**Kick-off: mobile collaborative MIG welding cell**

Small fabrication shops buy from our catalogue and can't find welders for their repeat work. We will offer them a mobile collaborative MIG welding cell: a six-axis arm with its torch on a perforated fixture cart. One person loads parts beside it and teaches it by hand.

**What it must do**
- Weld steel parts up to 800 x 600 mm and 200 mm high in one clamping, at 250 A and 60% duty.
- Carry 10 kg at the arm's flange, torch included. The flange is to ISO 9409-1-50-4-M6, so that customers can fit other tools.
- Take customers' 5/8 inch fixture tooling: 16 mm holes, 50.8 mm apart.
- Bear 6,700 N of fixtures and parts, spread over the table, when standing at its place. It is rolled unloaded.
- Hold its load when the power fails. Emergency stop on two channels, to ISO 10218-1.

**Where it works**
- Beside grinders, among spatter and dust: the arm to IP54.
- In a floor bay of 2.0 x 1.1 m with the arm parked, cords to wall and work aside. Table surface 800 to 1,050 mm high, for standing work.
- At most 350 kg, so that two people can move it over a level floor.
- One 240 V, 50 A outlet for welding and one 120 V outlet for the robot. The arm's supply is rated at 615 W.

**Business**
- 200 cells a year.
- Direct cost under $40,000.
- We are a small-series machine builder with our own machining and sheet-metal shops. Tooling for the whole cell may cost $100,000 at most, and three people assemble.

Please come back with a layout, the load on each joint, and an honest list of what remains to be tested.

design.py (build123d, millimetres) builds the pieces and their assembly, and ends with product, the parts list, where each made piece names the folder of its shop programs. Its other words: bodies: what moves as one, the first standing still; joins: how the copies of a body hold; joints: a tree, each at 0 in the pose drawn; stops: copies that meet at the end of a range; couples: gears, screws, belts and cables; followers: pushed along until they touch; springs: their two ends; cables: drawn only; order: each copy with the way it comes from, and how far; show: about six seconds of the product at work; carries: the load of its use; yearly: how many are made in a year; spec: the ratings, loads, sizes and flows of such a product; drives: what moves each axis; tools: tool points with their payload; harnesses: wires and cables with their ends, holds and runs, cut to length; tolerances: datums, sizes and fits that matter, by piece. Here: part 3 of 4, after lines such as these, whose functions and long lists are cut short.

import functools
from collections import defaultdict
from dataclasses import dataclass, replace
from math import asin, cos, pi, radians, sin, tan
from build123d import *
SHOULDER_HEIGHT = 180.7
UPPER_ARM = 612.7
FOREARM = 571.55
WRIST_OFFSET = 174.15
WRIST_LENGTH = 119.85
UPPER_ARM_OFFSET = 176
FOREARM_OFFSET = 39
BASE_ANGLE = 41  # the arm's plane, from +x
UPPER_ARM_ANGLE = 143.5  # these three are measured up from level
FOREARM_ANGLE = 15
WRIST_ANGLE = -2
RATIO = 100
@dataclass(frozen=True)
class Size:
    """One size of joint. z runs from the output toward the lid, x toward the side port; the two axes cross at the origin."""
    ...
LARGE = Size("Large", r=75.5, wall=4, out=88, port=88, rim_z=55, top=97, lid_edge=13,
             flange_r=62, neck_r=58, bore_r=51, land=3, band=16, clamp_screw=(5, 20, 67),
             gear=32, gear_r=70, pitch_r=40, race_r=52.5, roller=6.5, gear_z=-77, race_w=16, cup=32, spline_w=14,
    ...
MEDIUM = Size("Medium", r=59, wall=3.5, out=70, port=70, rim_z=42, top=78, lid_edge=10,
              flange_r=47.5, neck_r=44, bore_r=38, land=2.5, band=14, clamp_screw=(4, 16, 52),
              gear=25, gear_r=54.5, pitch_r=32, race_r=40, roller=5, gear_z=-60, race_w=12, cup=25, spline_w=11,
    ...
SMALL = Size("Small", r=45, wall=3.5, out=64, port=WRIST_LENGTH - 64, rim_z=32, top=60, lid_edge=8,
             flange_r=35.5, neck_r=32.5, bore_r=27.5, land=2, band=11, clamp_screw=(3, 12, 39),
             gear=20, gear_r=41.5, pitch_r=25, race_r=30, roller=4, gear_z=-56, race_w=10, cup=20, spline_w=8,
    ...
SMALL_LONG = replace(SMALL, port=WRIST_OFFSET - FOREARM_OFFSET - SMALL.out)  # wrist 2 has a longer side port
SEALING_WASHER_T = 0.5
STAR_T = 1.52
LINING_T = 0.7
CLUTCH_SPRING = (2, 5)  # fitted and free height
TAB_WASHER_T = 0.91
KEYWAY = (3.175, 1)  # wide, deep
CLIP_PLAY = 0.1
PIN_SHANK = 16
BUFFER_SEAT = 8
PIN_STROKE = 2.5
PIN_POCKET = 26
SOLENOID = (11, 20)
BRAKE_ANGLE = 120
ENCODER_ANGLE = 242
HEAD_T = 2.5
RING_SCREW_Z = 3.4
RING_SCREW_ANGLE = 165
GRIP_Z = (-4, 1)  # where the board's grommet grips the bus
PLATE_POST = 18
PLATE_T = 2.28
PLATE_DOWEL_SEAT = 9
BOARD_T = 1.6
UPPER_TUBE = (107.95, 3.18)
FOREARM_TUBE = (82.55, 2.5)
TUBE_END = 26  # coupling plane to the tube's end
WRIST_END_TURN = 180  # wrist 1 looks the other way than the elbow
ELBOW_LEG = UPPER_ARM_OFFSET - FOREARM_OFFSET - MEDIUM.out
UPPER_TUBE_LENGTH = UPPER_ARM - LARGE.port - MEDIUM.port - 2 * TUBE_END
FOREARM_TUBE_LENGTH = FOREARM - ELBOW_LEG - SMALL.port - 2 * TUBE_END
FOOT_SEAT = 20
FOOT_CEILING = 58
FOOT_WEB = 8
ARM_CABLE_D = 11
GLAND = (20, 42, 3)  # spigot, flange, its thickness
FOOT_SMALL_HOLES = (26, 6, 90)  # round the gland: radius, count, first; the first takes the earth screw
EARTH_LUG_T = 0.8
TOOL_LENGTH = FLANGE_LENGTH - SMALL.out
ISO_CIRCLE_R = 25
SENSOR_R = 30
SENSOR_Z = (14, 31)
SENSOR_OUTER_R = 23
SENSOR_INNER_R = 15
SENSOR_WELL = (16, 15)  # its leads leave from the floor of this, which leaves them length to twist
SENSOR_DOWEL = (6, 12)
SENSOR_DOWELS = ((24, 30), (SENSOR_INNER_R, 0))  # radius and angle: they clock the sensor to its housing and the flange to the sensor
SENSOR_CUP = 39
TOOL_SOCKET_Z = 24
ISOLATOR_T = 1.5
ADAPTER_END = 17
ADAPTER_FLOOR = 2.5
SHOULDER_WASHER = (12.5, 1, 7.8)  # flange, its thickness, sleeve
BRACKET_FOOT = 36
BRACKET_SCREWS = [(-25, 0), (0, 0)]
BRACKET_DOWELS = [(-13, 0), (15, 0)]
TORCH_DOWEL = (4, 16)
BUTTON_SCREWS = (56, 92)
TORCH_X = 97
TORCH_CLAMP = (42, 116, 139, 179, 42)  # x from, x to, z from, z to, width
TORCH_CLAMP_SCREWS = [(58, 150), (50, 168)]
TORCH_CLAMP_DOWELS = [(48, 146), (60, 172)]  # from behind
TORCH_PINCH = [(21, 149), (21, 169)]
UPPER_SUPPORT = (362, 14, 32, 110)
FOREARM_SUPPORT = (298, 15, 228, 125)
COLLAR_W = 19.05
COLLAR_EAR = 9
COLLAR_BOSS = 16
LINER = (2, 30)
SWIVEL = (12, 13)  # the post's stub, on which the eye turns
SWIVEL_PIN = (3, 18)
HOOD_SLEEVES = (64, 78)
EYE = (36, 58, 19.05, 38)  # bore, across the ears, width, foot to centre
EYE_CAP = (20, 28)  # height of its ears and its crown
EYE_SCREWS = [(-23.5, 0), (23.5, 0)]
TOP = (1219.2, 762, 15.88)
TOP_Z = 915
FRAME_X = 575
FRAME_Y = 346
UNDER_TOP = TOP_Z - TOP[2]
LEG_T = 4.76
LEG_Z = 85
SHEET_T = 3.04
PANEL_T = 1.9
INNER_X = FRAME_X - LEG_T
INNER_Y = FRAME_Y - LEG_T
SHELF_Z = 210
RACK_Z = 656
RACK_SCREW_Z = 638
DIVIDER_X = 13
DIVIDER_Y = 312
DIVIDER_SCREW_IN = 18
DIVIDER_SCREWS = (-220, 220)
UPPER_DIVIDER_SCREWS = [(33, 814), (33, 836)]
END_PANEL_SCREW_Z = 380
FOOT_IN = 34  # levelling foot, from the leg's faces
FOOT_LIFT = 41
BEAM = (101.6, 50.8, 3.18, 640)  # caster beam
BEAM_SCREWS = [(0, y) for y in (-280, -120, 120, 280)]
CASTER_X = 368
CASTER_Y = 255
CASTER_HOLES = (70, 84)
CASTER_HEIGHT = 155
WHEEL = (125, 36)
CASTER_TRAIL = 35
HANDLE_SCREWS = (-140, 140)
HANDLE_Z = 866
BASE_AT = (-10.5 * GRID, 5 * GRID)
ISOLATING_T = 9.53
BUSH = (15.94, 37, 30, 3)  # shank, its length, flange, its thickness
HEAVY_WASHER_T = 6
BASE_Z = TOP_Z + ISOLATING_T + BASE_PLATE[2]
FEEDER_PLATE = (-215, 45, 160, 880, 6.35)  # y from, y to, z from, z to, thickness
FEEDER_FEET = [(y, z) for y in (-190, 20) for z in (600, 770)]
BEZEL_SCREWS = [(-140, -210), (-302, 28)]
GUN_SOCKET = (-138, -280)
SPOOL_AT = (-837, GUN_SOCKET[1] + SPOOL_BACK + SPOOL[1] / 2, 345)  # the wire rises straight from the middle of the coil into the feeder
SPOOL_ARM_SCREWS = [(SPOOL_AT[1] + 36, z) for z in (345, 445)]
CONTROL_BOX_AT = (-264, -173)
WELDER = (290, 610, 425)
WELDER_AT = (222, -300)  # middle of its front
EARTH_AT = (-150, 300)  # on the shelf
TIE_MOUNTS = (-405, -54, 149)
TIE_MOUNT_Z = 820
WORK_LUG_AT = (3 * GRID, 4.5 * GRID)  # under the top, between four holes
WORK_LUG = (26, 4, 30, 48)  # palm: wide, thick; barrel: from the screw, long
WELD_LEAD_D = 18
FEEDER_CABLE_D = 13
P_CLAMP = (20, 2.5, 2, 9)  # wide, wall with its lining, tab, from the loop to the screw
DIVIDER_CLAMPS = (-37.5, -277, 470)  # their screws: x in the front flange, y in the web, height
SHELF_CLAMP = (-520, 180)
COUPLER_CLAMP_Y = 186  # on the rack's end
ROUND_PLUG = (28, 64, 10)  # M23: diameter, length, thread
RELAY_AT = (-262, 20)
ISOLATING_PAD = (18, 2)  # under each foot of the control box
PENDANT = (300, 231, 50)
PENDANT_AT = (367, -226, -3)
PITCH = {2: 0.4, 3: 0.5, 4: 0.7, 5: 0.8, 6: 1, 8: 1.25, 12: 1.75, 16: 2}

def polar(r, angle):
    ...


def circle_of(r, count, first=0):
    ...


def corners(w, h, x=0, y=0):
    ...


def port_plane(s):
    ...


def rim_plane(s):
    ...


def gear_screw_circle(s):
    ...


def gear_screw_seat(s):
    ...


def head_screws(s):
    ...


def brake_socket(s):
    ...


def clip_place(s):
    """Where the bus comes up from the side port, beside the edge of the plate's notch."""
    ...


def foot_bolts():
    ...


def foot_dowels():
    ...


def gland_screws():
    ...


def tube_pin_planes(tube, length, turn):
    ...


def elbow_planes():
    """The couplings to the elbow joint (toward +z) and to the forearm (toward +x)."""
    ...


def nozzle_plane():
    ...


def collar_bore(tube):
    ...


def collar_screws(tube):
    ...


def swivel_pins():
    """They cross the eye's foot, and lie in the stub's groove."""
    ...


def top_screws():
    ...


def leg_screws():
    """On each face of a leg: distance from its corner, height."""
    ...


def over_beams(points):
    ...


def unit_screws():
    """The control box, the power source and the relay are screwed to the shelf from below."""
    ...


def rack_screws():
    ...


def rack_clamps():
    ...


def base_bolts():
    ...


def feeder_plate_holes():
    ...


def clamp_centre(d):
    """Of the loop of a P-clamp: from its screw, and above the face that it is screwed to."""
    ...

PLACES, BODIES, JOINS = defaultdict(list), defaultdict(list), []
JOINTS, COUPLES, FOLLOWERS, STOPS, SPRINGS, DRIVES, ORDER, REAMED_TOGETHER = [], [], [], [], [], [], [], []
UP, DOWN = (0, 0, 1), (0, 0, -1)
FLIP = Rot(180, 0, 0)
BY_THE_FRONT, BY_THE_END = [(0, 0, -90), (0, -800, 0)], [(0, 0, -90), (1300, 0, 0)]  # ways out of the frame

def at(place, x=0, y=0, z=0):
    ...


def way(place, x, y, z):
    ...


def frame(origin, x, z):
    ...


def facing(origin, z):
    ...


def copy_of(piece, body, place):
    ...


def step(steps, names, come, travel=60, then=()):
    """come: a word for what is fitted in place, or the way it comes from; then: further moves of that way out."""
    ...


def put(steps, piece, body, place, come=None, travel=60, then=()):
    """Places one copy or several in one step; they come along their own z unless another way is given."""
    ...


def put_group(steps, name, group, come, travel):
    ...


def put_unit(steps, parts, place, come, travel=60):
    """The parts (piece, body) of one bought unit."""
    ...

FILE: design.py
def bolt(steps, screw, places, grip, travel=15, then=(), aside=()):
    """M8 screws with their self-locking nuts; then and aside are the further ways out of nuts and screws."""
    put(steps, screw, "cart", places, None, grip + 22, aside)
    put(steps, "M8 lock nut", "cart", [p * Pos(0, 0, -grip) * FLIP for p in places], None, travel, then)


def p_clamps(steps, d, places, sheet, then=()):
    """Each is opened again for its cable, and closed by its screw."""
    clamps = put(steps, f"P-clamp {d}", "cart", places)
    bolt(steps, "M8x16 button screw", [p * Pos(0, 0, P_CLAMP[2]) for p in places], P_CLAMP[2] + sheet, 70, then)
    return clamps


def join(a, b, how):
    JOINS.append([a, b, how])


def hinge(name, on, moves, place, **more):
    JOINTS.append({"name": name, "type": "hinge", "on": on, "moves": moves, "at": at(place), "axis": way(place, *UP), **more})


BASE = Pos(*BASE_AT, BASE_Z)
ARM = BASE * Rot(0, 0, BASE_ANGLE) * Pos(0, 0, SHOULDER_HEIGHT)
UPPER = ARM * Rot(0, -UPPER_ARM_ANGLE, 0) * Pos(0, -UPPER_ARM_OFFSET, 0)
FORE = UPPER * Pos(UPPER_ARM, UPPER_ARM_OFFSET - FOREARM_OFFSET, 0) * Rot(0, UPPER_ARM_ANGLE - FOREARM_ANGLE, 0)
WRIST = FORE * Pos(FOREARM, FOREARM_OFFSET - WRIST_OFFSET, 0) * Rot(0, FOREARM_ANGLE - WRIST_ANGLE, 0)
HAND = WRIST * Pos(WRIST_LENGTH, 0, 0)
SIDEWAYS = Rot(90, 0, 0)
ELBOW = FORE * SIDEWAYS
TOOL = HAND * Rot(0, 0, -BASE_ANGLE) * Pos(0, 0, -SMALL.out) * FLIP
FLANGE = TOOL * Pos(0, 0, TOOL_LENGTH)
TORCH = FLANGE * Pos(TORCH_X, 0, 0)
FEEDER = Pos(-INNER_X - FEEDER_PLATE[4], 0, 0)
GUN_PLUG = FEEDER * Pos(*GUN_SOCKET, 840)
POWER_SOURCE = Pos(*WELDER_AT, SHELF_Z)
CONTROLLER = Pos(*CONTROL_BOX_AT, SHELF_Z + ISOLATING_PAD[1])
STRAY_RELAY = Pos(*RELAY_AT, SHELF_Z)
COUPLER_CLAMP = frame((-INNER_X, COUPLER_CLAMP_Y, RACK_SCREW_Z), UP, (-1, 0, 0))
COUPLER = Pos(*at(COUPLER_CLAMP, P_CLAMP[0] / 2 + 2, *clamp_centre(ROUND_PLUG[0])))
EARTH_STUD = Pos(*EARTH_AT, SHELF_Z)
WORK_POINT = Pos(*WORK_LUG_AT, UNDER_TOP) * Rot(0, 180, 0)
ARM_EARTH = BASE * Pos(*circle_of(*FOOT_SMALL_HOLES)[0], FOOT_CEILING + FOOT_WEB)
TEACH_PENDANT = Pos(*PENDANT_AT[:2], TOP_Z) * Rot(0, 0, PENDANT_AT[2])


@dataclass
class Module:
    """One joint of the arm: its housing's place and body, its output's x and body, and which of the two the base carries."""

    name: str
    size: Size
    housing: str
    place: Location
    case: str
    output_x: list
    output: str
    on_output: bool
    range: tuple
    rating: tuple  # lasting and peak N m, degrees a second

    def __post_init__(self):
        self.turned = frame(at(self.place), self.output_x, way(self.place, *UP))
        self.parts = {}


FOLD = UPPER_ARM_ANGLE - FOREARM_ANGLE
TURNS = (-360, 360)
# Through gears of 75% the motors give 315, 142 and 52 N m without end; the gears bear a mean of 281, 140 and 64. The boards limit the peaks.
MODULES = [
    Module("base", LARGE, "Large housing", ARM * Rot(0, 0, -90), "shoulder link", [1, 0, 0], "cart", True, TURNS, (270, 330, 120)),
    Module("shoulder", LARGE, "Large housing", UPPER * SIDEWAYS, "upper arm", [0, 0, 1], "shoulder link", True, TURNS, (270, 330, 120)),
    Module("elbow", MEDIUM, "Medium housing", UPPER * Pos(UPPER_ARM, 0, 0) * SIDEWAYS * Rot(0, 0, 180), "upper arm", way(FORE, 1, 0, 0), "forearm", False, (FOLD - 160, FOLD + 160), (125, 150, 180)),
    Module("wrist 1", SMALL, "Small housing", FORE * Pos(FOREARM, 0, 0) * SIDEWAYS * Rot(0, 180, 0), "forearm", way(WRIST, -1, 0, 0), "wrist link 1", False, TURNS, (45, 54, 180)),
    Module("wrist 2", SMALL_LONG, "Small long housing", frame(at(WRIST), way(WRIST, 0, 1, 0), way(WRIST, -1, 0, 0)), "wrist link 1", way(WRIST, *UP), "wrist link 2", False, TURNS, (45, 54, 180)),
    Module("wrist 3", SMALL, "Small housing", HAND * Rot(0, 0, 180), "wrist link 2", way(TOOL, 1, 0, 0), "tool", False, TURNS, (45, 54, 180)),
]

def build_cart():
    """The faces that are bolted together are masked from the powder, so that the whole frame is earthed with the shelf."""
    put(ORDER, "Shelf", "cart", Pos(0, 0, SHELF_Z))
    under = SHELF_Z - SHEET_T - BEAM[1]
    put(ORDER, "Caster beam", "cart", [Pos(x, 0, under + BEAM[1] / 2) for x in (-CASTER_X, CASTER_X)], DOWN)
    bolt(ORDER, "M8x20 button screw", [Pos(*p, SHELF_Z) for p in over_beams(BEAM_SCREWS)], SHEET_T + BEAM[2], 60)
    for k, (x, y) in enumerate(corners(2 * CASTER_X, 2 * CASTER_Y), 1):
        seat, wheel, carrier, trail = Pos(x, y, under), f"wheel {k}", "cart", 0
        if x < 0:
            names = [copy_of("Rigid caster fork", "cart", seat)]
        else:
            names, carrier, trail = [copy_of("Swivel caster plate", "cart", seat)], f"caster {k}", CASTER_TRAIL
            seat *= Rot(0, 0, -90)
            names.append(copy_of("Swivel caster fork", carrier, seat))
            hinge(f"swivel {k}", "cart", carrier, seat, holds_by=names[:])
        axle, kind = seat * Pos(trail, 0, WHEEL[0] / 2 - CASTER_HEIGHT) * SIDEWAYS, "Rigid" if x < 0 else "Swivel"
        step(ORDER, names + [copy_of(f"{kind} caster wheel", wheel, axle), copy_of(f"{kind} caster tyre", wheel, axle)], DOWN)
        hinge(f"roll {k}", carrier, wheel, axle)
        for side in (-1, 1):  # heads down, clear of the swivelling fork
            pair = [Pos(*p, under - 5) * FLIP for p in corners(*CASTER_HOLES, x, y) if side * (p[0] - x) > 0]
            bolt(ORDER, "M8x20 button screw", pair, BEAM[2] + 5, 80, aside=[(50 * side, 0, 0), (0, 0, -100)])
    divider, (x, y, z) = [], DIVIDER_CLAMPS
    put(divider, "Divider", "cart", Pos(DIVIDER_X, 0, 0))
    p_clamps(divider, FEEDER_CABLE_D, [frame((DIVIDER_X, y, z), UP, (1, 0, 0))], PANEL_T)
    p_clamps(divider, WELD_LEAD_D, [frame((DIVIDER_X + x, -DIVIDER_Y, z), DOWN, (0, -1, 0))], PANEL_T, [(-60, 0, 0)])
    put_group(ORDER, "divider", divider, UP, 60)
    bolt(ORDER, "M8x16 button screw", [Pos(DIVIDER_X - DIVIDER_SCREW_IN, y, SHELF_Z + PANEL_T) for y in DIVIDER_SCREWS], PANEL_T + SHEET_T)
    feet = [Pos(*p, SHELF_Z - SHEET_T) * FLIP for p in unit_screws()[0]]
    put(ORDER, "Isolating pad", "cart", [Pos(*p, SHELF_Z) for p in unit_screws()[0]])
    put(ORDER, "Control box", "cart", CONTROLLER, travel=460)
    put(ORDER, "Shoulder washer", "cart", feet, None, 80, [(0, -400, 0)])
    put(ORDER, "M6x16 button screw", "cart", [p * Pos(0, 0, SHOULDER_WASHER[1]) for p in feet], None, 80, [(0, -400, 0)])
    put(ORDER, "Stray current relay", "cart", STRAY_RELAY, travel=460)
    put(ORDER, "M6x12 button screw", "cart", [Pos(*p, SHELF_Z - SHEET_T) * FLIP for p in unit_screws()[2]], None, 80, [(0, -400, 0)])
    p_clamps(ORDER, ARM_CABLE_D, [Pos(*SHELF_CLAMP, SHELF_Z)], SHEET_T)
    rack = []
    put(rack, "Rack", "cart", Pos(0, 0, RACK_Z))
    p_clamps(rack, WELD_LEAD_D, [Pos(*p, RACK_Z) for p in rack_clamps()[:2]], PANEL_T)
    p_clamps(rack, FEEDER_CABLE_D, [Pos(*p, RACK_Z) * Rot(0, 0, 180) for p in rack_clamps()[2:]], PANEL_T)
    put_group(ORDER, "rack", rack, UP, 60)
    for k, corner in enumerate(corners(2 * FRAME_X, 2 * FRAME_Y)):
        leg, place = [], Pos(*corner) * Rot(0, 0, 90 * k)
        join(put(leg, "Leg", "cart", place), put(leg, "Foot block", "cart", place * Pos(0, 0, LEG_Z), DOWN), "weld")  # MIG fillets
        foot, stem = [], place * Pos(FOOT_IN, FOOT_IN)
        put(foot, "Levelling foot", f"leveller {k + 1}", stem)
        locked = [put(foot, "M16 lock nut", f"lock nut {k + 1}", stem * Pos(0, 0, LEG_Z - 8), travel=70), f"Foot block-{k + 1}"]
        screw, turns = {"type": "screw", "at": at(stem, z=LEG_Z), "axis": list(UP), "pitch": PITCH[16]}, 360 * FOOT_LIFT / PITCH[16]
        JOINTS.append({"name": f"level {k + 1}", "on": "cart", "moves": f"leveller {k + 1}", **screw, "range": [0, turns], "after": {f"lock {k + 1}": -turns}, "holds_by": locked})
        JOINTS.append({"name": f"lock {k + 1}", "on": f"leveller {k + 1}", "moves": f"lock nut {k + 1}", **screw, "range": [-turns, 0]})
        put_group(leg, f"levelling foot {k + 1}", foot, DOWN, 60)
        put_group(ORDER, f"leg {k + 1}", leg, way(place, -1, -1, 0), 120)

    def leg_bolts(spots):
        for side in (-1, 1):
            bolt(ORDER, "M8x20 button screw", [facing((end * (FRAME_X - u), side * FRAME_Y, z), (0, side, 0)) for end in (-1, 1) for u, z in spots], LEG_T + SHEET_T, 230, BY_THE_END)
            bolt(ORDER, "M8x20 button screw", [facing((side * FRAME_X, end * (FRAME_Y - u), z), (side, 0, 0)) for end in (-1, 1) for u, z in spots], LEG_T + SHEET_T, 100, BY_THE_FRONT)

    leg_bolts(leg_screws()[2:])
    bolt(ORDER, "M8x20 button screw", [facing((-FRAME_X, y, RACK_SCREW_Z), (-1, 0, 0)) for y in rack_screws()], LEG_T + PANEL_T, 82, BY_THE_FRONT)
    put(ORDER, "Long rail", "cart", [Rot(0, 0, a) * Pos(0, -INNER_Y) for a in (0, 180)], travel=110)
    put(ORDER, "End rail", "cart", [Rot(0, 0, a) * Pos(0, -INNER_X) for a in (90, 270)], travel=110)
    leg_bolts(leg_screws()[:2])
    step(ORDER, [copy_of("Handle bracket", "cart", Pos(INNER_X, y, HANDLE_Z)) for y in HANDLE_SCREWS] + [copy_of("Handle bar", "cart", Pos(INNER_X, 0, HANDLE_Z))], (1, 0, 0))
    put(ORDER, "M8x16 button screw", "cart", [facing((INNER_X - SHEET_T, y, HANDLE_Z), (-1, 0, 0)) for y in HANDLE_SCREWS], travel=20)
    put(ORDER, "Feeder plate", "cart", FEEDER * Plane.YZ.location, (-1, 0, 0))
    bolt(ORDER, "M8x20 button screw", [FEEDER * facing((0, y, z), (-1, 0, 0)) for y, z in feeder_plate_holes()], FEEDER_PLATE[4] + SHEET_T, 100, BY_THE_FRONT)
    put(ORDER, "Top", "cart", Pos(0, 0, UNDER_TOP))
    for screws, way_out in ((top_screws()[:6], BY_THE_FRONT), (top_screws()[6:], BY_THE_END)):
        bolt(ORDER, "M8x30 countersunk screw", [Pos(x, y, TOP_Z - 0.24) for x, y in screws], TOP[2] + SHEET_T - 0.24, 50, way_out)
    put(ORDER, "Upper divider", "cart", Pos(DIVIDER_X + PANEL_T, 0, 0), (1, 0, 0), 30, [(0, 0, -200), (0, -800, 0)])
    bolt(ORDER, "M8x16 button screw", [facing((DIVIDER_X + 2 * PANEL_T, y, RACK_SCREW_Z), (1, 0, 0)) for y in rack_screws()], 3 * PANEL_T, 495, BY_THE_FRONT)
    for side in (-1, 1):
        bolt(ORDER, "M8x16 button screw", [facing((x, side * INNER_Y, z), (0, side, 0)) for x, z in UPPER_DIVIDER_SCREWS], SHEET_T + PANEL_T, 230, BY_THE_END)
    put(ORDER, "End panel", "cart", Pos(INNER_X - PANEL_T, 0, 0) * Plane.YZ.location, (-1, 0, 0), 100, [(0, -800, 0)])
    bolt(ORDER, "M8x20 button screw", [facing((FRAME_X, y, END_PANEL_SCREW_Z), (1, 0, 0)) for y in rack_screws()], LEG_T + PANEL_T, 100, BY_THE_FRONT)
    put(ORDER, "M8x25 button screw", "cart", EARTH_STUD * Pos(0, 0, -SHEET_T) * FLIP)  # on bare steel; the lug lies between its two nuts
    put(ORDER, "Earth lock washer", "cart", EARTH_STUD)
    for z in (0.8, 9.2):
        put(ORDER, "M8 nut", "cart", EARTH_STUD * Pos(0, 0, z))


def build_welding_gear():
    put(ORDER, "Spool arm", "cart", FEEDER * Pos(0, SPOOL_AT[1]), (-1, 0, 0))
    bolt(ORDER, "M8x25 button screw", [FEEDER * facing((-LEG_T, y, z), (-1, 0, 0)) for y, z in SPOOL_ARM_SCREWS], FEEDER_PLATE[4] + LEG_T, 80, [(0, 600, 0)])
    axle = Pos(*SPOOL_AT) * SIDEWAYS
    spindle, hub, _ = put_unit(ORDER, [("Spool spindle", "cart"), ("Spool hub", "spool"), ("Spool carrier", "spool")], axle, (0, -1, 0))
    put(ORDER, "M12x25 screw", "cart", axle * Pos(0, 0, -LEG_T) * FLIP)
    hinge("unwind", "cart", "spool", axle, holds_by=[spindle, hub])
    put_unit(ORDER, [("Feeder case", "cart"), ("Feeder bezel", "cart")], FEEDER, (-1, 0, 0))
    put(ORDER, "M6x12 button screw", "cart", [FEEDER * Pos(*p, 854) for p in BEZEL_SCREWS])
    put(ORDER, "M8x20 button screw", "cart", [facing((-INNER_X, y, z), (1, 0, 0)) for y, z in FEEDER_FEET], None, 40, [(0, 220, 0), (100, 0, 0), (0, 400, 0)])
    put(ORDER, "Gun plug", "cart", GUN_PLUG)
    welder = [copy_of("Welder case", "cart", POWER_SOURCE), copy_of("Welder front", "cart", POWER_SOURCE), copy_of("Welder back", "cart", POWER_SOURCE * Pos(0, WELDER[1]) * Rot(0, 0, 180))]
    ORDER.append({"put": welder, "path": [[0, 0, 10], [0, -680, 0]]})
    put(ORDER, "M6x12 button screw", "cart", [Pos(*p, SHELF_Z - SHEET_T) * FLIP for p in unit_screws()[1]])
    pendant = [copy_of("Pendant", "cart", TEACH_PENDANT), copy_of("Pendant screen", "cart", TEACH_PENDANT), copy_of("Emergency stop button", "cart", TEACH_PENDANT * Pos(-26, 90, PENDANT[2]))]
    step(ORDER, pendant, UP)
    join(pendant[0], "Top-1", "rests")
    for mount in put(ORDER, "Tie mount", "cart", [Pos(x, -INNER_Y, TIE_MOUNT_Z) * SIDEWAYS for x in TIE_MOUNTS]):
        join(mount, "Long rail-1", "glue")
    clamp, = p_clamps(ORDER, ROUND_PLUG[0], [COUPLER_CLAMP], PANEL_T, [(0, 0, -60), (0, 400, 0)])
    join(clamp, put(ORDER, "Arm cable coupler", "cart", COUPLER * FLIP, None, 40, [(-40, 0, 0), (0, 300, 0)]), "clamp")
    put(ORDER, "Arm tail plug", "cart", COUPLER, None, 20, [(-40, 0, 0), (0, 300, 0)])
    for piece, z in (("Work lug", 0), ("M12 washer", WORK_LUG[1]), ("M12x20 screw", WORK_LUG[1] + 2.5)):  # metal on metal
        put(ORDER, piece, "cart", WORK_POINT * Pos(0, 0, z), None, 130, [(0, 300, 0)])


def build_base():
    put(ORDER, "Isolating plate", "cart", Pos(*BASE_AT, TOP_Z))
    plate = put(ORDER, "Base plate", "cart", Pos(*BASE_AT, TOP_Z + ISOLATING_T))
    seats = [BASE * Pos(*p) for p in base_bolts()]
    below = [p * Pos(0, 0, UNDER_TOP - BASE_Z) * FLIP for p in seats]
    put(ORDER, "Isolating bush", "cart", seats)
    put(ORDER, "M12 heavy washer", "cart", [p * Pos(0, 0, BUSH[3]) for p in seats])
    heads = [p * Pos(0, 0, BUSH[3] + HEAVY_WASHER_T) for p in seats]
    screws = put(ORDER, "M12x70 screw", "cart", heads, travel=80)  # 30 N m: 12 kN each, 25 MPa on a bush's flange
    put(ORDER, "M12 washer", "cart", below, None, 150, [(-300, 60, 0)])
    put(ORDER, "M12 lock nut", "cart", [p * Pos(0, 0, 2.5) for p in below], None, 150, [(-300, 60, 0)])
    for cap, screw in zip(put(ORDER, "Bolt cap", "cart", heads), screws):
        join(cap, screw, "press")
    for dowel in put(ORDER, "Foot dowel", "cart", [BASE * Pos(*p, -12) for p in foot_dowels()]):
        join(dowel, plate, "press")  # m6 in a reamed hole, drawn at its nominal size
    foot, tail, ceiling = [], [], BASE * Pos(0, 0, FOOT_CEILING)
    put(foot, "Foot", "cart", BASE)
    put_unit(tail, [("Cable gland", "cart"), ("Cable elbow", "cart")], ceiling, DOWN)
    put(tail, "Gland seal", "cart", ceiling * Pos(0, 0, FOOT_WEB / 2), "opened")
    put_group(foot, "arm tail", tail, DOWN, 80)
    put(foot, "M4x10 button screw", "cart", [ceiling * Pos(*p, -GLAND[2]) * FLIP for p in gland_screws()], travel=80)
    put(foot, "Notch grommet", "cart", BASE, DOWN)
    put(foot, "Arm earth lock washer", "cart", ARM_EARTH)
    put(foot, "Arm earth screw", "cart", ARM_EARTH * Pos(0, 0, 0.5 + EARTH_LUG_T))  # the lug lies under its head
    put_group(ORDER, "foot", foot, UP, 40)
    put(ORDER, "M8x35 foot screw", "cart", [BASE * Pos(*p, FOOT_SEAT) for p in foot_bolts()])


def couple(s, body, place):
    """Two half clamps, their screws and the band, on the coupling whose axis is the place's z."""
    _, length, x = s.clamp_screw
    sides = [place, place * Rot(0, 0, 180)]
    halves = [put(ORDER, f"{s.name} half clamp", body, p, way(p, 0, 1, 0), s.r) for p in sides]
    for p in sides:
        put(ORDER, f"{s.name} clamp screw", body, p * facing((x, length / 2, 0), (0, 1, 0)), travel=50)
    put(ORDER, f"{s.name} band", body, place, "opened")  # it waits on the housing, and is slid over the clamp
    return halves


def clamp_together(s, body, place, a, b):
    for half in couple(s, body, place):
        join(half, a, "clamp")
        join(half, b, "clamp")


def build_module(j):
    """A joint is built on the bench: stator, gear unit with the rotor, output flange; then brake, encoders and board from the lid end.

    Every thread of the arm, torch and bundle supports takes medium thread lock, but for the lid screws.
    The brake's parts are degreased, and its slip torque is tried before the encoders go on.
    The finished joint is set in a gauge by the wide teeth of its two couplings, and its board stores that as zero.
    """
    s, n, here, out, parts = j.size, j.size.name, j.place, j.turned, j.parts
    up, down, rotor, pin_body = way(here, *UP), way(here, *DOWN), f"{j.name} rotor", f"{j.name} brake pin"
    steps, gear, flange, plate = [], [], [], []

    def level(z):
        return here * Pos(0, 0, z)

    def posts(z):
        return [here * Pos(*p, z) * Rot(0, 0, a + 30) for p, a in zip(s.posts, s.post_angles)]

    def fit_ring(kind, body, place, tip_r):
        put(steps, f"{n} {kind} encoder ring", body, place, up)
        put(steps, "Encoder set screw", body, place * facing((-tip_r - 4, 0, RING_SCREW_Z), (-1, 0, 0)), None, s.ring_r - tip_r + 2, [[60 * v for v in up]])

    parts["housing"] = put(steps, j.housing, j.case, here)
    for dowel in put(steps, "Plate dowel", j.case, [here * Pos(*p, s.web_z - PLATE_DOWEL_SEAT) for p in s.dowels]):
        join(dowel, parts["housing"], "press")
    parts["stator"] = put(steps, f"{n} stator", j.case, here, down, 110)
    join(parts["stator"], parts["housing"], "glue")

    unit = [copy_of(f"{n} circular spline", j.case, here), copy_of(f"{n} output bearing outer ring", j.case, here), copy_of(f"{n} output bearing inner ring", j.output, out),
            copy_of(f"{n} output bearing rollers", j.output, out), copy_of(f"{n} flexspline", j.output, out), copy_of(f"{n} wave generator", rotor, here)]
    step(gear, unit + [copy_of(f"{n} {piece}", j.case, here) for piece in ("gear cover", "shaft seal", "output seal")], up)
    shaft = put(gear, f"{n} motor shaft", rotor, here)
    magnets = put(gear, f"{n} rotor", rotor, here, travel=80)
    front = put_unit(gear, [(f"{n} shaft bearing inner ring", rotor), (f"{n} shaft bearing outer ring", j.output)], level(s.front_z), down, 20)
    rear = put_unit(gear, [(f"{n} shaft bearing inner ring", rotor), (f"{n} shaft bearing outer ring", j.case)], level(s.web_under), up, 40)
    put(steps, f"{n} preload washer", j.case, level(s.web_z - 2), down, 120)
    put_group(steps, f"{j.name} gear and rotor", gear, down, 130)
    put(steps, f"{n} gear screw", j.case, [here * Pos(*p, gear_screw_seat(s)) * FLIP for p in gear_screw_circle(s)], travel=70)
    put(steps, f"{n} glide ring", j.case, level(s.shell - s.out - 0.3), down)
    for piece, how in ((unit[-1], "press"), (magnets, "glue"), (front[0], "press"), (rear[0], "press")):
        join(piece, shaft, how)
    join(rear[1], parts["housing"], "glue")  # retaining compound, cured under the washer's preload

    parts["flange"] = put(flange, f"{n} output flange", j.output, out * Pos(0, 0, -s.out))
    tube = put(flange, f"{n} wire tube", j.output, out, down, 150)
    join(tube, parts["flange"], "press")
    join(put(flange, f"{n} grommet", j.output, out * Pos(0, 0, 2 - s.out), down), tube, "press")
    put_group(steps, f"{j.name} output", flange, down, 150)
    put(steps, f"{n} output screw", j.output, [out * Pos(*p, 3 - s.out) * FLIP for p in circle_of(*s.output_screw[2:])])

    pocket = here * Pos(*polar(s.pin_r, BRAKE_ANGLE), s.web_z)
    join(put(steps, "Brake pin buffer", j.case, pocket * Pos(0, 0, -BUFFER_SEAT)), parts["housing"], "press")
    spring = put(steps, "Brake spring", j.case, pocket * Pos(0, 0, -PIN_POCKET))
    pin = put(steps, "Brake pin", pin_body, pocket)
    collar = put(steps, f"{n} brake collar", rotor, level(s.web_z))
    join(collar, shaft, "glue")
    join(put(steps, f"{n} brake lining", rotor, level(s.star_z - LINING_T)), collar, "glue")
    star = put(steps, f"{n} brake star", f"{j.name} brake star", level(s.star_z))
    lining = put(steps, f"{n} brake lining", rotor, level(s.star_z + STAR_T))
    join(lining, put(steps, f"{n} brake tab washer", rotor, level(s.clutch_z - TAB_WASHER_T)), "glue")
    put(steps, f"{n} brake wave washer", rotor, level(s.clutch_z))
    put(steps, f"{n} brake tab washer", rotor, level(s.clutch_z + CLUTCH_SPRING[0]))
    join(put(steps, f"{n} snap ring", rotor, level(s.clip_z + CLIP_PLAY)), shaft, "snap")
    fit_ring("motor", rotor, level(s.shaft_end) * FLIP, s.journal_r - KEYWAY[1])

    put(steps, "Plate standoff", j.case, posts(s.web_z))
    parts["plate"] = put(plate, f"{n} encoder plate", j.case, level(s.plate_z))
    steady = put_unit(plate, [(f"{n} tube bearing inner ring", j.output), (f"{n} tube bearing outer ring", j.case)], level(s.plate_z + PLATE_T), up)
    join(steady[1], parts["plate"], "press")
    head = level(s.plate_z) * Rot(0, 0, ENCODER_ANGLE) * Pos(s.ring_r, 0, 0)
    parts["motor head"] = put(plate, "Motor encoder head", j.case, head * Pos(0, 0, -HEAD_T), down)
    parts["output head"] = put(plate, "Output encoder head", j.case, head * Pos(0, 0, PLATE_T))
    put(plate, "M2x8 screw", j.case, [level(s.plate_z + PLATE_T + HEAD_T) * Pos(*p) for p in head_screws(s)])
    parts["solenoid"], plunger = put_unit(plate, [("Brake solenoid", j.case), ("Brake solenoid plunger", f"{j.name} plunger")], pocket * Pos(0, 0, PLATE_POST + PLATE_T), up)
    put(plate, "Solenoid nut", j.case, pocket * Pos(0, 0, PLATE_POST) * Rot(0, 0, BRAKE_ANGLE + 30) * FLIP)
    parts["clip"] = put(plate, "Small bus clip" if n == SMALL.name else "Large bus clip", j.case, here * clip_place(s), way(here, 0, 1, 0), 10, [[30 * v for v in way(here, 1, 0, 0)]])
    join(parts["clip"], parts["plate"], "clamp")
    put_group(steps, f"{j.name} encoder plate", plate, up, 80)
    put(steps, "Board standoff", j.case, posts(s.plate_z + PLATE_T))
    fit_ring("output", j.output, level(s.ring_z) * Rot(0, 0, RING_SCREW_ANGLE - 180), s.tube_r)
    parts["board"] = put(steps, f"{n} drive board", j.case, level(s.board_z))
    put(steps, f"{n} lid standoff", j.case, posts(s.board_z + BOARD_T))
    parts["grip"] = put(steps, f"{n} bus grommet", j.case, level(s.board_z))
    join(parts["grip"], parts["board"], "snap")
    put_group(ORDER, f"{j.name} joint", steps, up if j.on_output else way(here, -1, 0, 0), 30)

    rated, peak, speed = j.rating
    hinge(j.name, *((j.output, j.case) if j.on_output else (j.case, j.output)), level(s.gear_z + s.race_w / 2), range=list(j.range))
    hinge(rotor, j.case, rotor, here)
    # Between its dry linings, at a friction of 0.3 to 0.4, the star slips at 456 to 608, 206 to 274 and 67 to 90 N m at the joint: 1.7 times or more the 269, 120 and 37 N m
    # that the arm weighs with 10 kg, torch included. With the gear's own friction on top, a stop stays under the 841, 369 and 191 N m that the gears bear for a moment.
    hinge(f"{j.name} brake slip", rotor, f"{j.name} brake star", level(s.star_z), holds_by=[lining, star])
    COUPLES.append({"follows": rotor, "drive": j.name, "ratio": RATIO if j.on_output else -RATIO, "between": [unit[-1], unit[-2]], "unit": True})
    DRIVES.append({"joint": j.name, "by": [parts["stator"], magnets], "rated": rated, "peak": peak, "speed": speed, "brake": True})
    # Drawn under power: the solenoid holds the pin's head below the star. Without power the spring lifts it between the teeth.
    brake, slide = f"{j.name} brake", {"type": "slide", "on": j.case, "axis": up, "range": [0, PIN_STROKE]}
    JOINTS.append({"name": brake, "moves": f"{j.name} plunger", "at": at(pocket, z=PLATE_POST), **slide, "holds_by": [parts["solenoid"], plunger]})
    JOINTS.append({"name": pin_body, "moves": pin_body, "at": at(pocket), **slide})
    FOLLOWERS.append({"joint": pin_body, "between": [pin, plunger], "toward": 1})
    STOPS.extend({"joint": brake, "at": end, "between": [plunger, parts["solenoid"]]} for end in slide["range"])
    SPRINGS.append({"copy": spring, "from": [j.case, at(pocket, z=-PIN_POCKET)], "to": [pin_body, at(pocket, z=-PIN_SHANK)]})


def build_tube(name, body, start, size, length, ends, turn=0):
    """A tube with its two ends, from a coupling along that place's z.

    The ends' shoulders butt the faced tube. So held, the three are drilled and reamed together; they are then bonded with epoxy, and pinned before it sets.
    """
    steps, near, far = [], start * Pos(0, 0, TUBE_END), start * Pos(0, 0, length + 2 * TUBE_END) * Rot(0, 0, turn) * FLIP
    tube = put(steps, name, body, near)
    names = [put(steps, end, body, place, way(place, *DOWN)) for end, place in zip(ends, (start, far))]
    for end in names:
        join(end, tube, "glue")
    REAMED_TOGETHER.extend([name, end] for end in ends)
    for plane in tube_pin_planes(size, length, turn):
        join(put(steps, "Tube pin", body, near * plane.location, way(near * plane.location, *DOWN), 20), tube, "press")
    put_group(ORDER, name.lower(), steps, way(start, *UP), 30)
    return names


def build_arm():
    base, shoulder, elbow, *wrists = MODULES

    def output(j):
        return j.turned * Pos(0, 0, -j.size.out)

    def port(j):
        return j.place * port_plane(j.size).location * FLIP

    build_module(base)
    clamp_together(LARGE, "cart", output(base), "Foot-1", base.parts["flange"])
    build_module(shoulder)
    clamp_together(LARGE, base.case, port(base), base.parts["housing"], shoulder.parts["flange"])
    near, far = build_tube("Upper arm tube", "upper arm", port(shoulder), UPPER_TUBE, UPPER_TUBE_LENGTH, ("Upper arm shoulder end", "Upper arm elbow end"))
    clamp_together(LARGE, "upper arm", port(shoulder), shoulder.parts["housing"], near)
    build_module(elbow)
    clamp_together(MEDIUM, "upper arm", port(elbow), far, elbow.parts["housing"])
    bend = put(ORDER, "Elbow", "forearm", ELBOW, way(ELBOW, *DOWN), 30)
    clamp_together(MEDIUM, "forearm", output(elbow), elbow.parts["flange"], bend)
    start = ELBOW * elbow_planes()[1].location * FLIP
    near, last = build_tube("Forearm tube", "forearm", start, FOREARM_TUBE, FOREARM_TUBE_LENGTH, ("Forearm elbow end", "Forearm wrist end"), WRIST_END_TURN)
    clamp_together(MEDIUM, "forearm", start, bend, near)
    for j in wrists:
        build_module(j)
        clamp_together(SMALL, j.case, port(j), last, j.parts["housing"])
        last = j.parts["flange"]

    steps, sensor = [], []
    in_cup, in_flange = (TOOL * Pos(*polar(*p), z - SENSOR_DOWEL[1] / 2) for p, z in zip(SENSOR_DOWELS, SENSOR_Z))
    flange = put(sensor, "Tool flange", "tool", TOOL)
    join(put(sensor, "Sensor dowel", "tool", in_flange, way(TOOL, *DOWN)), flange, "press")
    put(sensor, "Force sensor", "tool", TOOL, way(TOOL, *DOWN))
    put(sensor, "M5x16 screw", "tool", [TOOL * Pos(*p, SENSOR_Z[1] - 8) * FLIP for p in circle_of(SENSOR_INNER_R, 6, 30)])
    cup = put(steps, "Sensor housing", "tool", TOOL)
    join(put(steps, "Sensor dowel", "tool", in_cup), cup, "press")
    put(steps, "Tool socket", "tool", TOOL_SOCKET)
    join(put(steps, "Sensor seal", "tool", TOOL * Pos(0, 0, SENSOR_CUP)), cup, "glue")
    put_group(steps, "force sensor", sensor, way(TOOL, *UP), 60)
    put(steps, "M4x12 screw", "tool", [TOOL * Pos(*p, 8) * FLIP for p in circle_of(SENSOR_OUTER_R, 6)])
    put_group(ORDER, "sensing flange", steps, way(TOOL, *UP), 30)
    clamp_together(SMALL, "tool", TOOL * Rot(0, 0, -BASE_ANGLE), last, cup)


def close_lids():
    for j in MODULES:
        s = j.size
        gasket = put(ORDER, f"{s.name} lid gasket", j.case, j.place * rim_plane(s).location, way(j.place, *UP), 80)
        join(gasket, j.parts["housing"], "glue")  # self-adhesive, so that it stays on the sloping rim
        put(ORDER, f"{s.name} lid", j.case, j.place, travel=80)
        put(ORDER, "Lid washer", j.case, [j.place * Pos(*p, s.lid_seat) for p in s.posts], travel=20)
        put(ORDER, "Lid screw", j.case, [j.place * Pos(*p, s.lid_seat + SEALING_WASHER_T) for p in s.posts], travel=20)


def build_torch():
    pin = put(ORDER, "Flange dowel", "tool", FLANGE * Pos(ISO_CIRCLE_R, 0, -6))
    join(pin, "Tool flange-1", "press")
    put(ORDER, "Torch isolator", "tool", FLANGE)
    adapter = put(ORDER, "Torch adapter", "tool", FLANGE)
    seats = [FLANGE * Pos(*p, ISOLATOR_T + ADAPTER_FLOOR) for p in circle_of(ISO_CIRCLE_R, 4, 45)]
    put(ORDER, "Shoulder washer", "tool", seats)
    put(ORDER, "M6x12 button screw", "tool", [p * Pos(0, 0, SHOULDER_WASHER[1]) for p in seats])
    for dowel in put(ORDER, "Torch dowel", "tool", [FLANGE * Pos(*p, ADAPTER_END - TORCH_DOWEL[1] / 2) for p in BRACKET_DOWELS]):
        join(dowel, adapter, "press")
    put(ORDER, "Torch bracket", "tool", FLANGE)
    put(ORDER, "M6x30 screw", "tool", [FLANGE * Pos(*p, BRACKET_FOOT) for p in BRACKET_SCREWS])
    put(ORDER, "Guide button", "tool", FLANGE, way(FLANGE, 1, 0, 0))
    put(ORDER, "M4x12 screw", "tool", [FLANGE * facing((42, 0, z), (1, 0, 0)) for z in BUTTON_SCREWS])
    clamp, half = put(ORDER, "Torch clamp", "tool", FLANGE, way(FLANGE, 1, 0, 0)), TORCH_CLAMP[4] / 2
    for dowel in put(ORDER, "Torch dowel", "tool", [FLANGE * facing((x, half - TORCH_DOWEL[1], z), (0, 1, 0)) for x, z in TORCH_CLAMP_DOWELS]):
        join(dowel, clamp, "press")
    put(ORDER, "M6x40 screw", "tool", [FLANGE * facing((x, -half, z), (0, -1, 0)) for x, z in TORCH_CLAMP_SCREWS])
    join(clamp, put(ORDER, "Torch body", "tool", TORCH, way(TORCH, *DOWN), 50), "clamp")
    put(ORDER, "M6x30 screw", "tool", [FLANGE * facing((TORCH_CLAMP[1], y, z), (1, 0, 0)) for y, z in TORCH_PINCH])
    neck = [copy_of("Torch neck", "tool", TORCH), *(copy_of(piece, "tool", TORCH * nozzle_plane().location) for piece in ("Contact tip", "Nozzle"))]
    step(ORDER, neck, way(TORCH, *UP))
    put(ORDER, "Tool plug", "tool", TOOL_SOCKET)


def support_places(link, tube, support, tilt):
    """The collar (z along the link, y along the post), the post's foot and the eye."""
    along, lean, length, turn = support
    collar = link * Pos(along, 0, 0) * Rot(tilt * lean, 0, 0) * frame((0, 0, 0), (0, 1, 0), (1, 0, 0))
    foot = collar * Pos(0, collar_bore(tube) + COLLAR_BOSS, 0) * Rot(-90, 0, 0)
    return collar, foot, foot * Pos(0, 0, length) * Rot(0, 0, turn) * SIDEWAYS


def build_support(name, body, tube, places, length):
    collar, foot, eye = places
    liner = put(ORDER, f"{name} collar liner", body, collar * Pos(0, 0, -LINER[1] / 2), "wound")
    ring, up = collar * Pos(0, 0, -COLLAR_W / 2), way(foot, *UP)
    halves = put(ORDER, f"{name} collar saddle", body, ring, up), put(ORDER, f"{name} collar strap", body, ring * Rot(0, 0, 180), way(foot, *DOWN))
    put(ORDER, "M5x16 screw", body, [ring * facing((x, -COLLAR_EAR, z), (0, -1, 0)) for x, z in collar_screws(tube)], travel=25)
    join(liner, f"{name} tube-1", "glue")
    for half in halves:
        join(half, liner, "clamp")
    put(ORDER, "M8 stud", body, foot * Pos(0, 0, 15))
    put(ORDER, f"{name} post", body, foot)
    centre, swivel = eye * Pos(0, EYE[3], 0), f"{body} eye"
    lower = put(ORDER, "Bundle eye", swivel, centre * Rot(0, 0, 180), up)
    for pin in put(ORDER, "Swivel pin", swivel, [centre * Pos(x, -y, -SWIVEL_PIN[1] / 2) for x, y in swivel_pins()], travel=25):
        join(pin, lower, "press")
    put(ORDER, "Bundle eye cap", swivel, centre, up)
    put(ORDER, "M4x30 screw", swivel, [centre * facing((x, EYE_CAP[0], z), (0, 1, 0)) for x, z in EYE_SCREWS])
    hinge(swivel, body, swivel, foot * Pos(0, 0, length + SWIVEL[1] / 2))


def dress():
    along = FORE * Pos(FOREARM_SUPPORT[0], 0, 0)
    sleeves = [put(ORDER, name, "forearm", along * Rot(0, side * 90, 0) * Pos(0, 0, LINER[1] / 2), "tied") for name, side in (("Elbow sleeve", -1), ("Wrist sleeve", 1))]
    hood = put(ORDER, "Elbow hood", "forearm", ELBOW, "tied")
    join(hood, sleeves[0], "sew")
    for j, name in zip(MODULES[3:], ("Wrist hood", "Long wrist hood", "Wrist hood")):
        join(put(ORDER, name, j.case, j.place, "tied"), j.parts["housing"], "tie")
    join("Wrist hood-1", sleeves[1], "sew")


TOOL_SOCKET = TOOL * frame((SMALL.r - 0.8, 0, TOOL_SOCKET_Z), UP, (1, 0, 0))
UPPER_PLACES = support_places(UPPER, UPPER_TUBE, UPPER_SUPPORT, -1)
FOREARM_PLACES = support_places(FORE, FOREARM_TUBE, FOREARM_SUPPORT, -1)
ELBOW_SLEEVE = FOREARM_SUPPORT[0] - LINER[1] / 2 - ELBOW_LEG - MEDIUM.shell
WRIST_SLEEVE = FOREARM - FOREARM_SUPPORT[0] - LINER[1] / 2 - HOOD_SLEEVES[0]

build_cart()
build_base()
build_arm()
close_lids()
build_torch()
build_support("Upper arm", "upper arm", UPPER_TUBE, UPPER_PLACES, UPPER_SUPPORT[2])
build_support("Forearm", "forearm", FOREARM_TUBE, FOREARM_PLACES, FOREARM_SUPPORT[2])
dress()
build_welding_gear()


# ---- Wiring ----
# Supply and stop circuit
#   120 V, 6 A     wall -> mains cord -> control box, which has its fuse
#   240 V, 42 A    fused wall switch -> welder cord -> power source
#   48 V, 8 A      control box -> arm cable -> bus, from board to board through each wire tube, with RS-485 beside it. The controller shares this
#                  among the joints; the electronic fuse passes 12.8 A for two seconds only, and the thinnest link has three AWG26 in PTFE to a pole, of 3.3 A each
#   48 V, 0.5 A    on each drive board: the brake's solenoid on J4, for 0.1 s to pull in, then pulsed a quarter of the time to hold
#   12 V, 0.3 A    on each drive board, through the monitor's switch: gate drivers, and the gate of the solenoid's upper switch
#   3.3 V, 0.15 A  on each drive board: controller, motor encoder on J5, output encoder on J6; the motor hangs on J3
#   3.3 V, 0.02 A  on each drive board: the monitor, a second processor that checks the controller, reports to the safety board by itself, and cuts the 12 V
#   24 V, 0.1 A    force sensor -> tool socket -> guide button
#   The pendant's stop button opens two channels of the safety board, which ends the arc, slows the arm and cuts the 48 V: all six brakes fall in.
#   Earth: control box and power source by their cords, the arm by its cable to a screw in the foot and on through the bare teeth of its couplings,
#   the cart by a stud of its own. Foot, M23 pair and control box are isolated from the cart, and the torch bracket from the arm. Screens end all round in glands and plug shells,
#   the weld interface's at the control box only.
#   Welding current that strays into the arm can leave only by the arm cable. The relay round that cable then opens WELD_ENABLE, and the arc is out
#   within 0.05 s; the thinnest earth core on the way, 1.5 mm2, bears 300 A for 0.33 s.
#   Welding, 300 A at 60% duty: power source -> weld lead -> feeder -> torch bundle -> arc -> top -> bolted lug -> work lead. The feeder takes 24 V by its control cable.
HARNESSES = []
BUS_NETS = ("+48V", "GND", "RS485_A", "RS485_B")
BUS_PINS = ("+48V", "+48V", "+48V", "RS485_A", "GND", "GND", "GND", "RS485_B")  # three thin wires to a pole bear more twist than one thick one
BRAKE_NETS = ("+48V", "BRAKE")
MOTOR_ENCODER_NETS = ("+3V3", "GND", "ENC_A", "ENC_B", "ENC_Z")
OUTPUT_ENCODER_NETS = ("+3V3", "GND", "SCK", "MISO", "MOSI", "CS")
COLOURS = ("red", "black", "white", "blue", "yellow", "green", "brown", "grey")
MOTOR_WIRE = {"Large": (16, 14.5), "Medium": (18, 10), "Small": (20, 4)}  # AWG, amps at the lasting torque
WELD_AMPS = 232  # root mean square
LEADS = {"Large": (73, 36, 29, 26), "Medium": (65, 32, 29, 26), "Small": (59, 29, 29, 26)}  # cut lengths: motor, brake, two encoders
# From the foot on: free lengths between ends and holds, AWG, lasting amps. A whole turn between grip and output face twists the wires
# by 2660, 3180 and 3780 degrees a metre in the three sizes of joint; AWG24 bears 3438, AWG26 3952.
BUS = [((75, 180), 24, 8), ((75, 200, 65), 24, 8), ((65, 580, 24), 24, 7), ((27, 735, 55), 26, 4), ((19, 158, 55), 26, 4), ((19, 143, 55), 26, 2.2), ((19, 144), 26, 0.2)]


def socket(j, ref, **more):
    return {"board": j.parts["board"], "ref": ref, **more}


def end_on(copy, by, place, point, out, **more):
    return {"on": copy, "by": by, "at": at(place, *point), "out": way(place, *out), **more}


def led(place, *points):
    return [at(place, *p) for p in points]


def wires(nets, gauge, amps, colours=COLOURS, kind="silicone"):
    return [[net, f"a.{k}", f"b.{k}", f"AWG{gauge} {colour} {kind}", amps] for k, (net, colour) in enumerate(zip(nets, colours), 1)]


def harness(name, a, b, via, after=None, cover=None, **more):
    run = {"via": ["a", *via, "b"], **({"cover": cover} if cover else {})}
    HARNESSES.append({"name": name, **({"after": after} if after else {}), "ends": {"a": a, "b": b}, "runs": [run], **more})

def wire_module(j):
    """The leads of motor, brake and encoders, plugged in before the joint leaves the bench."""
    s, here, board, top = j.size, j.place, j.parts["board"], j.size.board_z + BOARD_T
    motor, brake, *heads = LEADS[s.name]
    z, x = s.stack_z + s.stack + s.end_turns / 2, s.room_r - 5.5
    harness(f"{j.name} motor", end_on(j.parts["stator"], "lead", here, (s.stator_r - 2.7, 4, z), (1, 0, 0), row=way(here, 0, 1, 0)), socket(j, "J3"),
            [motor, *led(here, (x + 2, 6, z + 11), (x, 7, top - 4))], board, wires=wires("UVW", *MOTOR_WIRE[s.name], ("brown", "black", "grey")))
    pin, plug, z = polar(s.pin_r, BRAKE_ANGLE), brake_socket(s), s.plate_z + PLATE_T + SOLENOID[1]
    harness(f"{j.name} brake", end_on(j.parts["solenoid"], "lead", here, (*pin, z), UP), socket(j, "J4"),
            [brake, at(here, (pin[0] + plug[0]) / 2, (pin[1] + plug[1]) / 2, z + 10)], board, "twisted", wires=wires(BRAKE_NETS, 28, 0.5))
    notch = here * Rot(0, 0, ENCODER_ANGLE) * Pos(s.ring_r, 0, s.plate_z)
    for head, ref, nets, y, z, length in zip(("motor head", "output head"), ("J5", "J6"), (MOTOR_ENCODER_NETS, OUTPUT_ENCODER_NETS), (-5, 4), (-HEAD_T / 2, PLATE_T + HEAD_T / 2), heads):
        harness(f"{j.name} {head}", end_on(j.parts[head], "lead", notch, (8, y, z), (1, 0, 0), row=way(notch, 0, 1, 0), pitch=0.9), socket(j, ref),
                [length, at(notch, 20, y, (z + top - s.plate_z) / 2)], board, wires=wires(nets, 30, 0.03))


def through_centre(j):
    """From a board's grommet down the wire tube and out of the output flange."""
    return led(j.place, (0, 0, 0), (0, 0, -j.size.out))


def through_port(j):
    """In by the side port and the window, and up to the encoder plate."""
    s = j.size
    return led(j.place, (s.r + 6, -1, 2), (s.room_r - 2.5, -7, s.web_z + 8))


def wire_arm():
    base, shoulder, elbow, wrist_1, wrist_2, wrist_3 = MODULES
    for j in MODULES:
        wire_module(j)
    gland, sensor = end_on("Cable gland-1", "lead", BASE, (0, 0, FOOT_CEILING + FOOT_WEB), UP), end_on("Force sensor-1", "lead", TOOL, (0, 0, SENSOR_Z[0] + SENSOR_WELL[1]), DOWN)

    def centre(j):
        return socket(j, "J1", fitted_in_place=True, keyed="reach"), {"by": j.parts["grip"], "at": at(j.place, z=j.size.board_z + sum(GRIP_Z) / 2), "along": way(j.place, *UP)}

    def port(j):
        return socket(j, "J2", fitted_in_place=True, keyed="reach"), {"by": j.parts["clip"], "at": at(j.place * clip_place(j.size)), "along": way(j.place, *UP)}

    # The bus is held on both sides of every joint; gland and sensor are potted round it. In the wire tubes, which screen them,
    # its thin, fine-stranded wires lie loose, so that they wind up alike both ways; along the links they are twisted.
    links = [(centre(base), (gland, None), through_centre(base), "@base joint"),
             (centre(shoulder), port(base), through_centre(shoulder) + through_port(base), "@shoulder joint"),
             (port(shoulder), port(elbow), through_port(shoulder)[::-1] + led(UPPER, (130, 0, 0), (UPPER_ARM - 110, 0, 0)) + through_port(elbow), "@elbow joint"),
             (centre(elbow), port(wrist_1), through_centre(elbow) + led(ELBOW, (18, 0, 18), (ELBOW_LEG + 20, 0, 0), (FOREARM - 90, 0, 0)) + through_port(wrist_1), "@wrist 1 joint"),
             (centre(wrist_1), port(wrist_2), through_centre(wrist_1) + through_port(wrist_2), "@wrist 2 joint"),
             (centre(wrist_2), port(wrist_3), through_centre(wrist_2) + through_port(wrist_3), "@wrist 3 joint"),
             (centre(wrist_3), (sensor, None), through_centre(wrist_3), "@sensing flange")]
    for k, (((a, near), (b, far), via, after), (lengths, gauge, amps)) in enumerate(zip(links, BUS), 1):
        holds = {"near": near, **({"far": far} if far else {})}
        stops = ["a", *holds, "b"]
        runs = [{"via": [start, length, *points, end], **({"cover": "twisted"} if length > 500 else {})} for start, end, length, points in zip(stops, stops[1:], lengths, [[], via, []])]
        kinds = dict(zip(BUS_NETS, zip((gauge, gauge, 26, 26), COLOURS, (amps, amps, 0.05, 0.05))))
        strands = [[net, f"a.{pin}", f"b.{pin}", "AWG{} {} PTFE flex".format(*kinds[net]), round(kinds[net][2] / BUS_PINS.count(net), 2)] for pin, net in enumerate(BUS_PINS, 1)]
        HARNESSES.append({"name": f"bus {k}", "after": after, "ends": {"a": a, "b": b}, "holds": holds, "runs": runs, "wires": strands})

    harness("arm earth", end_on("Cable gland-1", "lead", BASE, (6, 0, FOOT_CEILING + FOOT_WEB), UP), end_on("Arm earth lock washer-1", "ring M4", ARM_EARTH, (0, 0, 0.5), (1, 0, 0), row=list(UP)),
            [80, *led(BASE, (18, -4, FOOT_CEILING + 24), (32, 12, FOOT_CEILING + 14))], "Arm earth screw-1", wires=[["PE", "a.1", "b.1", "2.5 mm2 green-yellow flex"]])
    harness("tool socket", end_on("Force sensor-1", "solder", TOOL * Rot(0, 0, 120), (SENSOR_R, 0, TOOL_SOCKET_Z), (1, -1, 0), pitch=1), end_on("Tool socket-1", "lead", TOOL_SOCKET, (0, 0, -5), DOWN, pitch=1),
            [78, *led(TOOL, *[(*polar(SENSOR_R + 5, a), TOOL_SOCKET_Z) for a in (20, 45, 70, 95)])], "Tool socket-1", wires=wires(("+24V", "0V", "GUIDE"), 30, 0.1))
    cable("guide button", end_on("Tool socket-1", "M8 8", TOOL_SOCKET, (18, 0, 15), (1, 0, 0), drawn="Tool plug-1"), end_on("Guide button-1", "lead", FLANGE, (59, 0, 48), DOWN),
          [60], "2x0.25 cable", 4, [("+24V", "5", 0.1), ("GUIDE", "6", 0.1)])


def cable(name, a, b, via, kind, d, cores=(), **more):
    """A jacketed cable or hose, led along its points. cores: net, pin at the first end, amps."""
    cores = [[net, pin, str(k), "green-yellow" if net == "PE" else colour, amps] for k, ((net, pin, amps), colour) in enumerate(zip(cores, COLOURS), 1)]
    via = [list(v) if isinstance(v, tuple) else v for v in via]
    harness(name, a, b, via, cables=[{"kind": kind, "d": d, "from": "a", "to": "b", **({"cores": cores} if cores else {})}], **more)


def numbered(*cores):
    return [(net, str(k), amps) for k, (net, amps) in enumerate(cores, 1)]
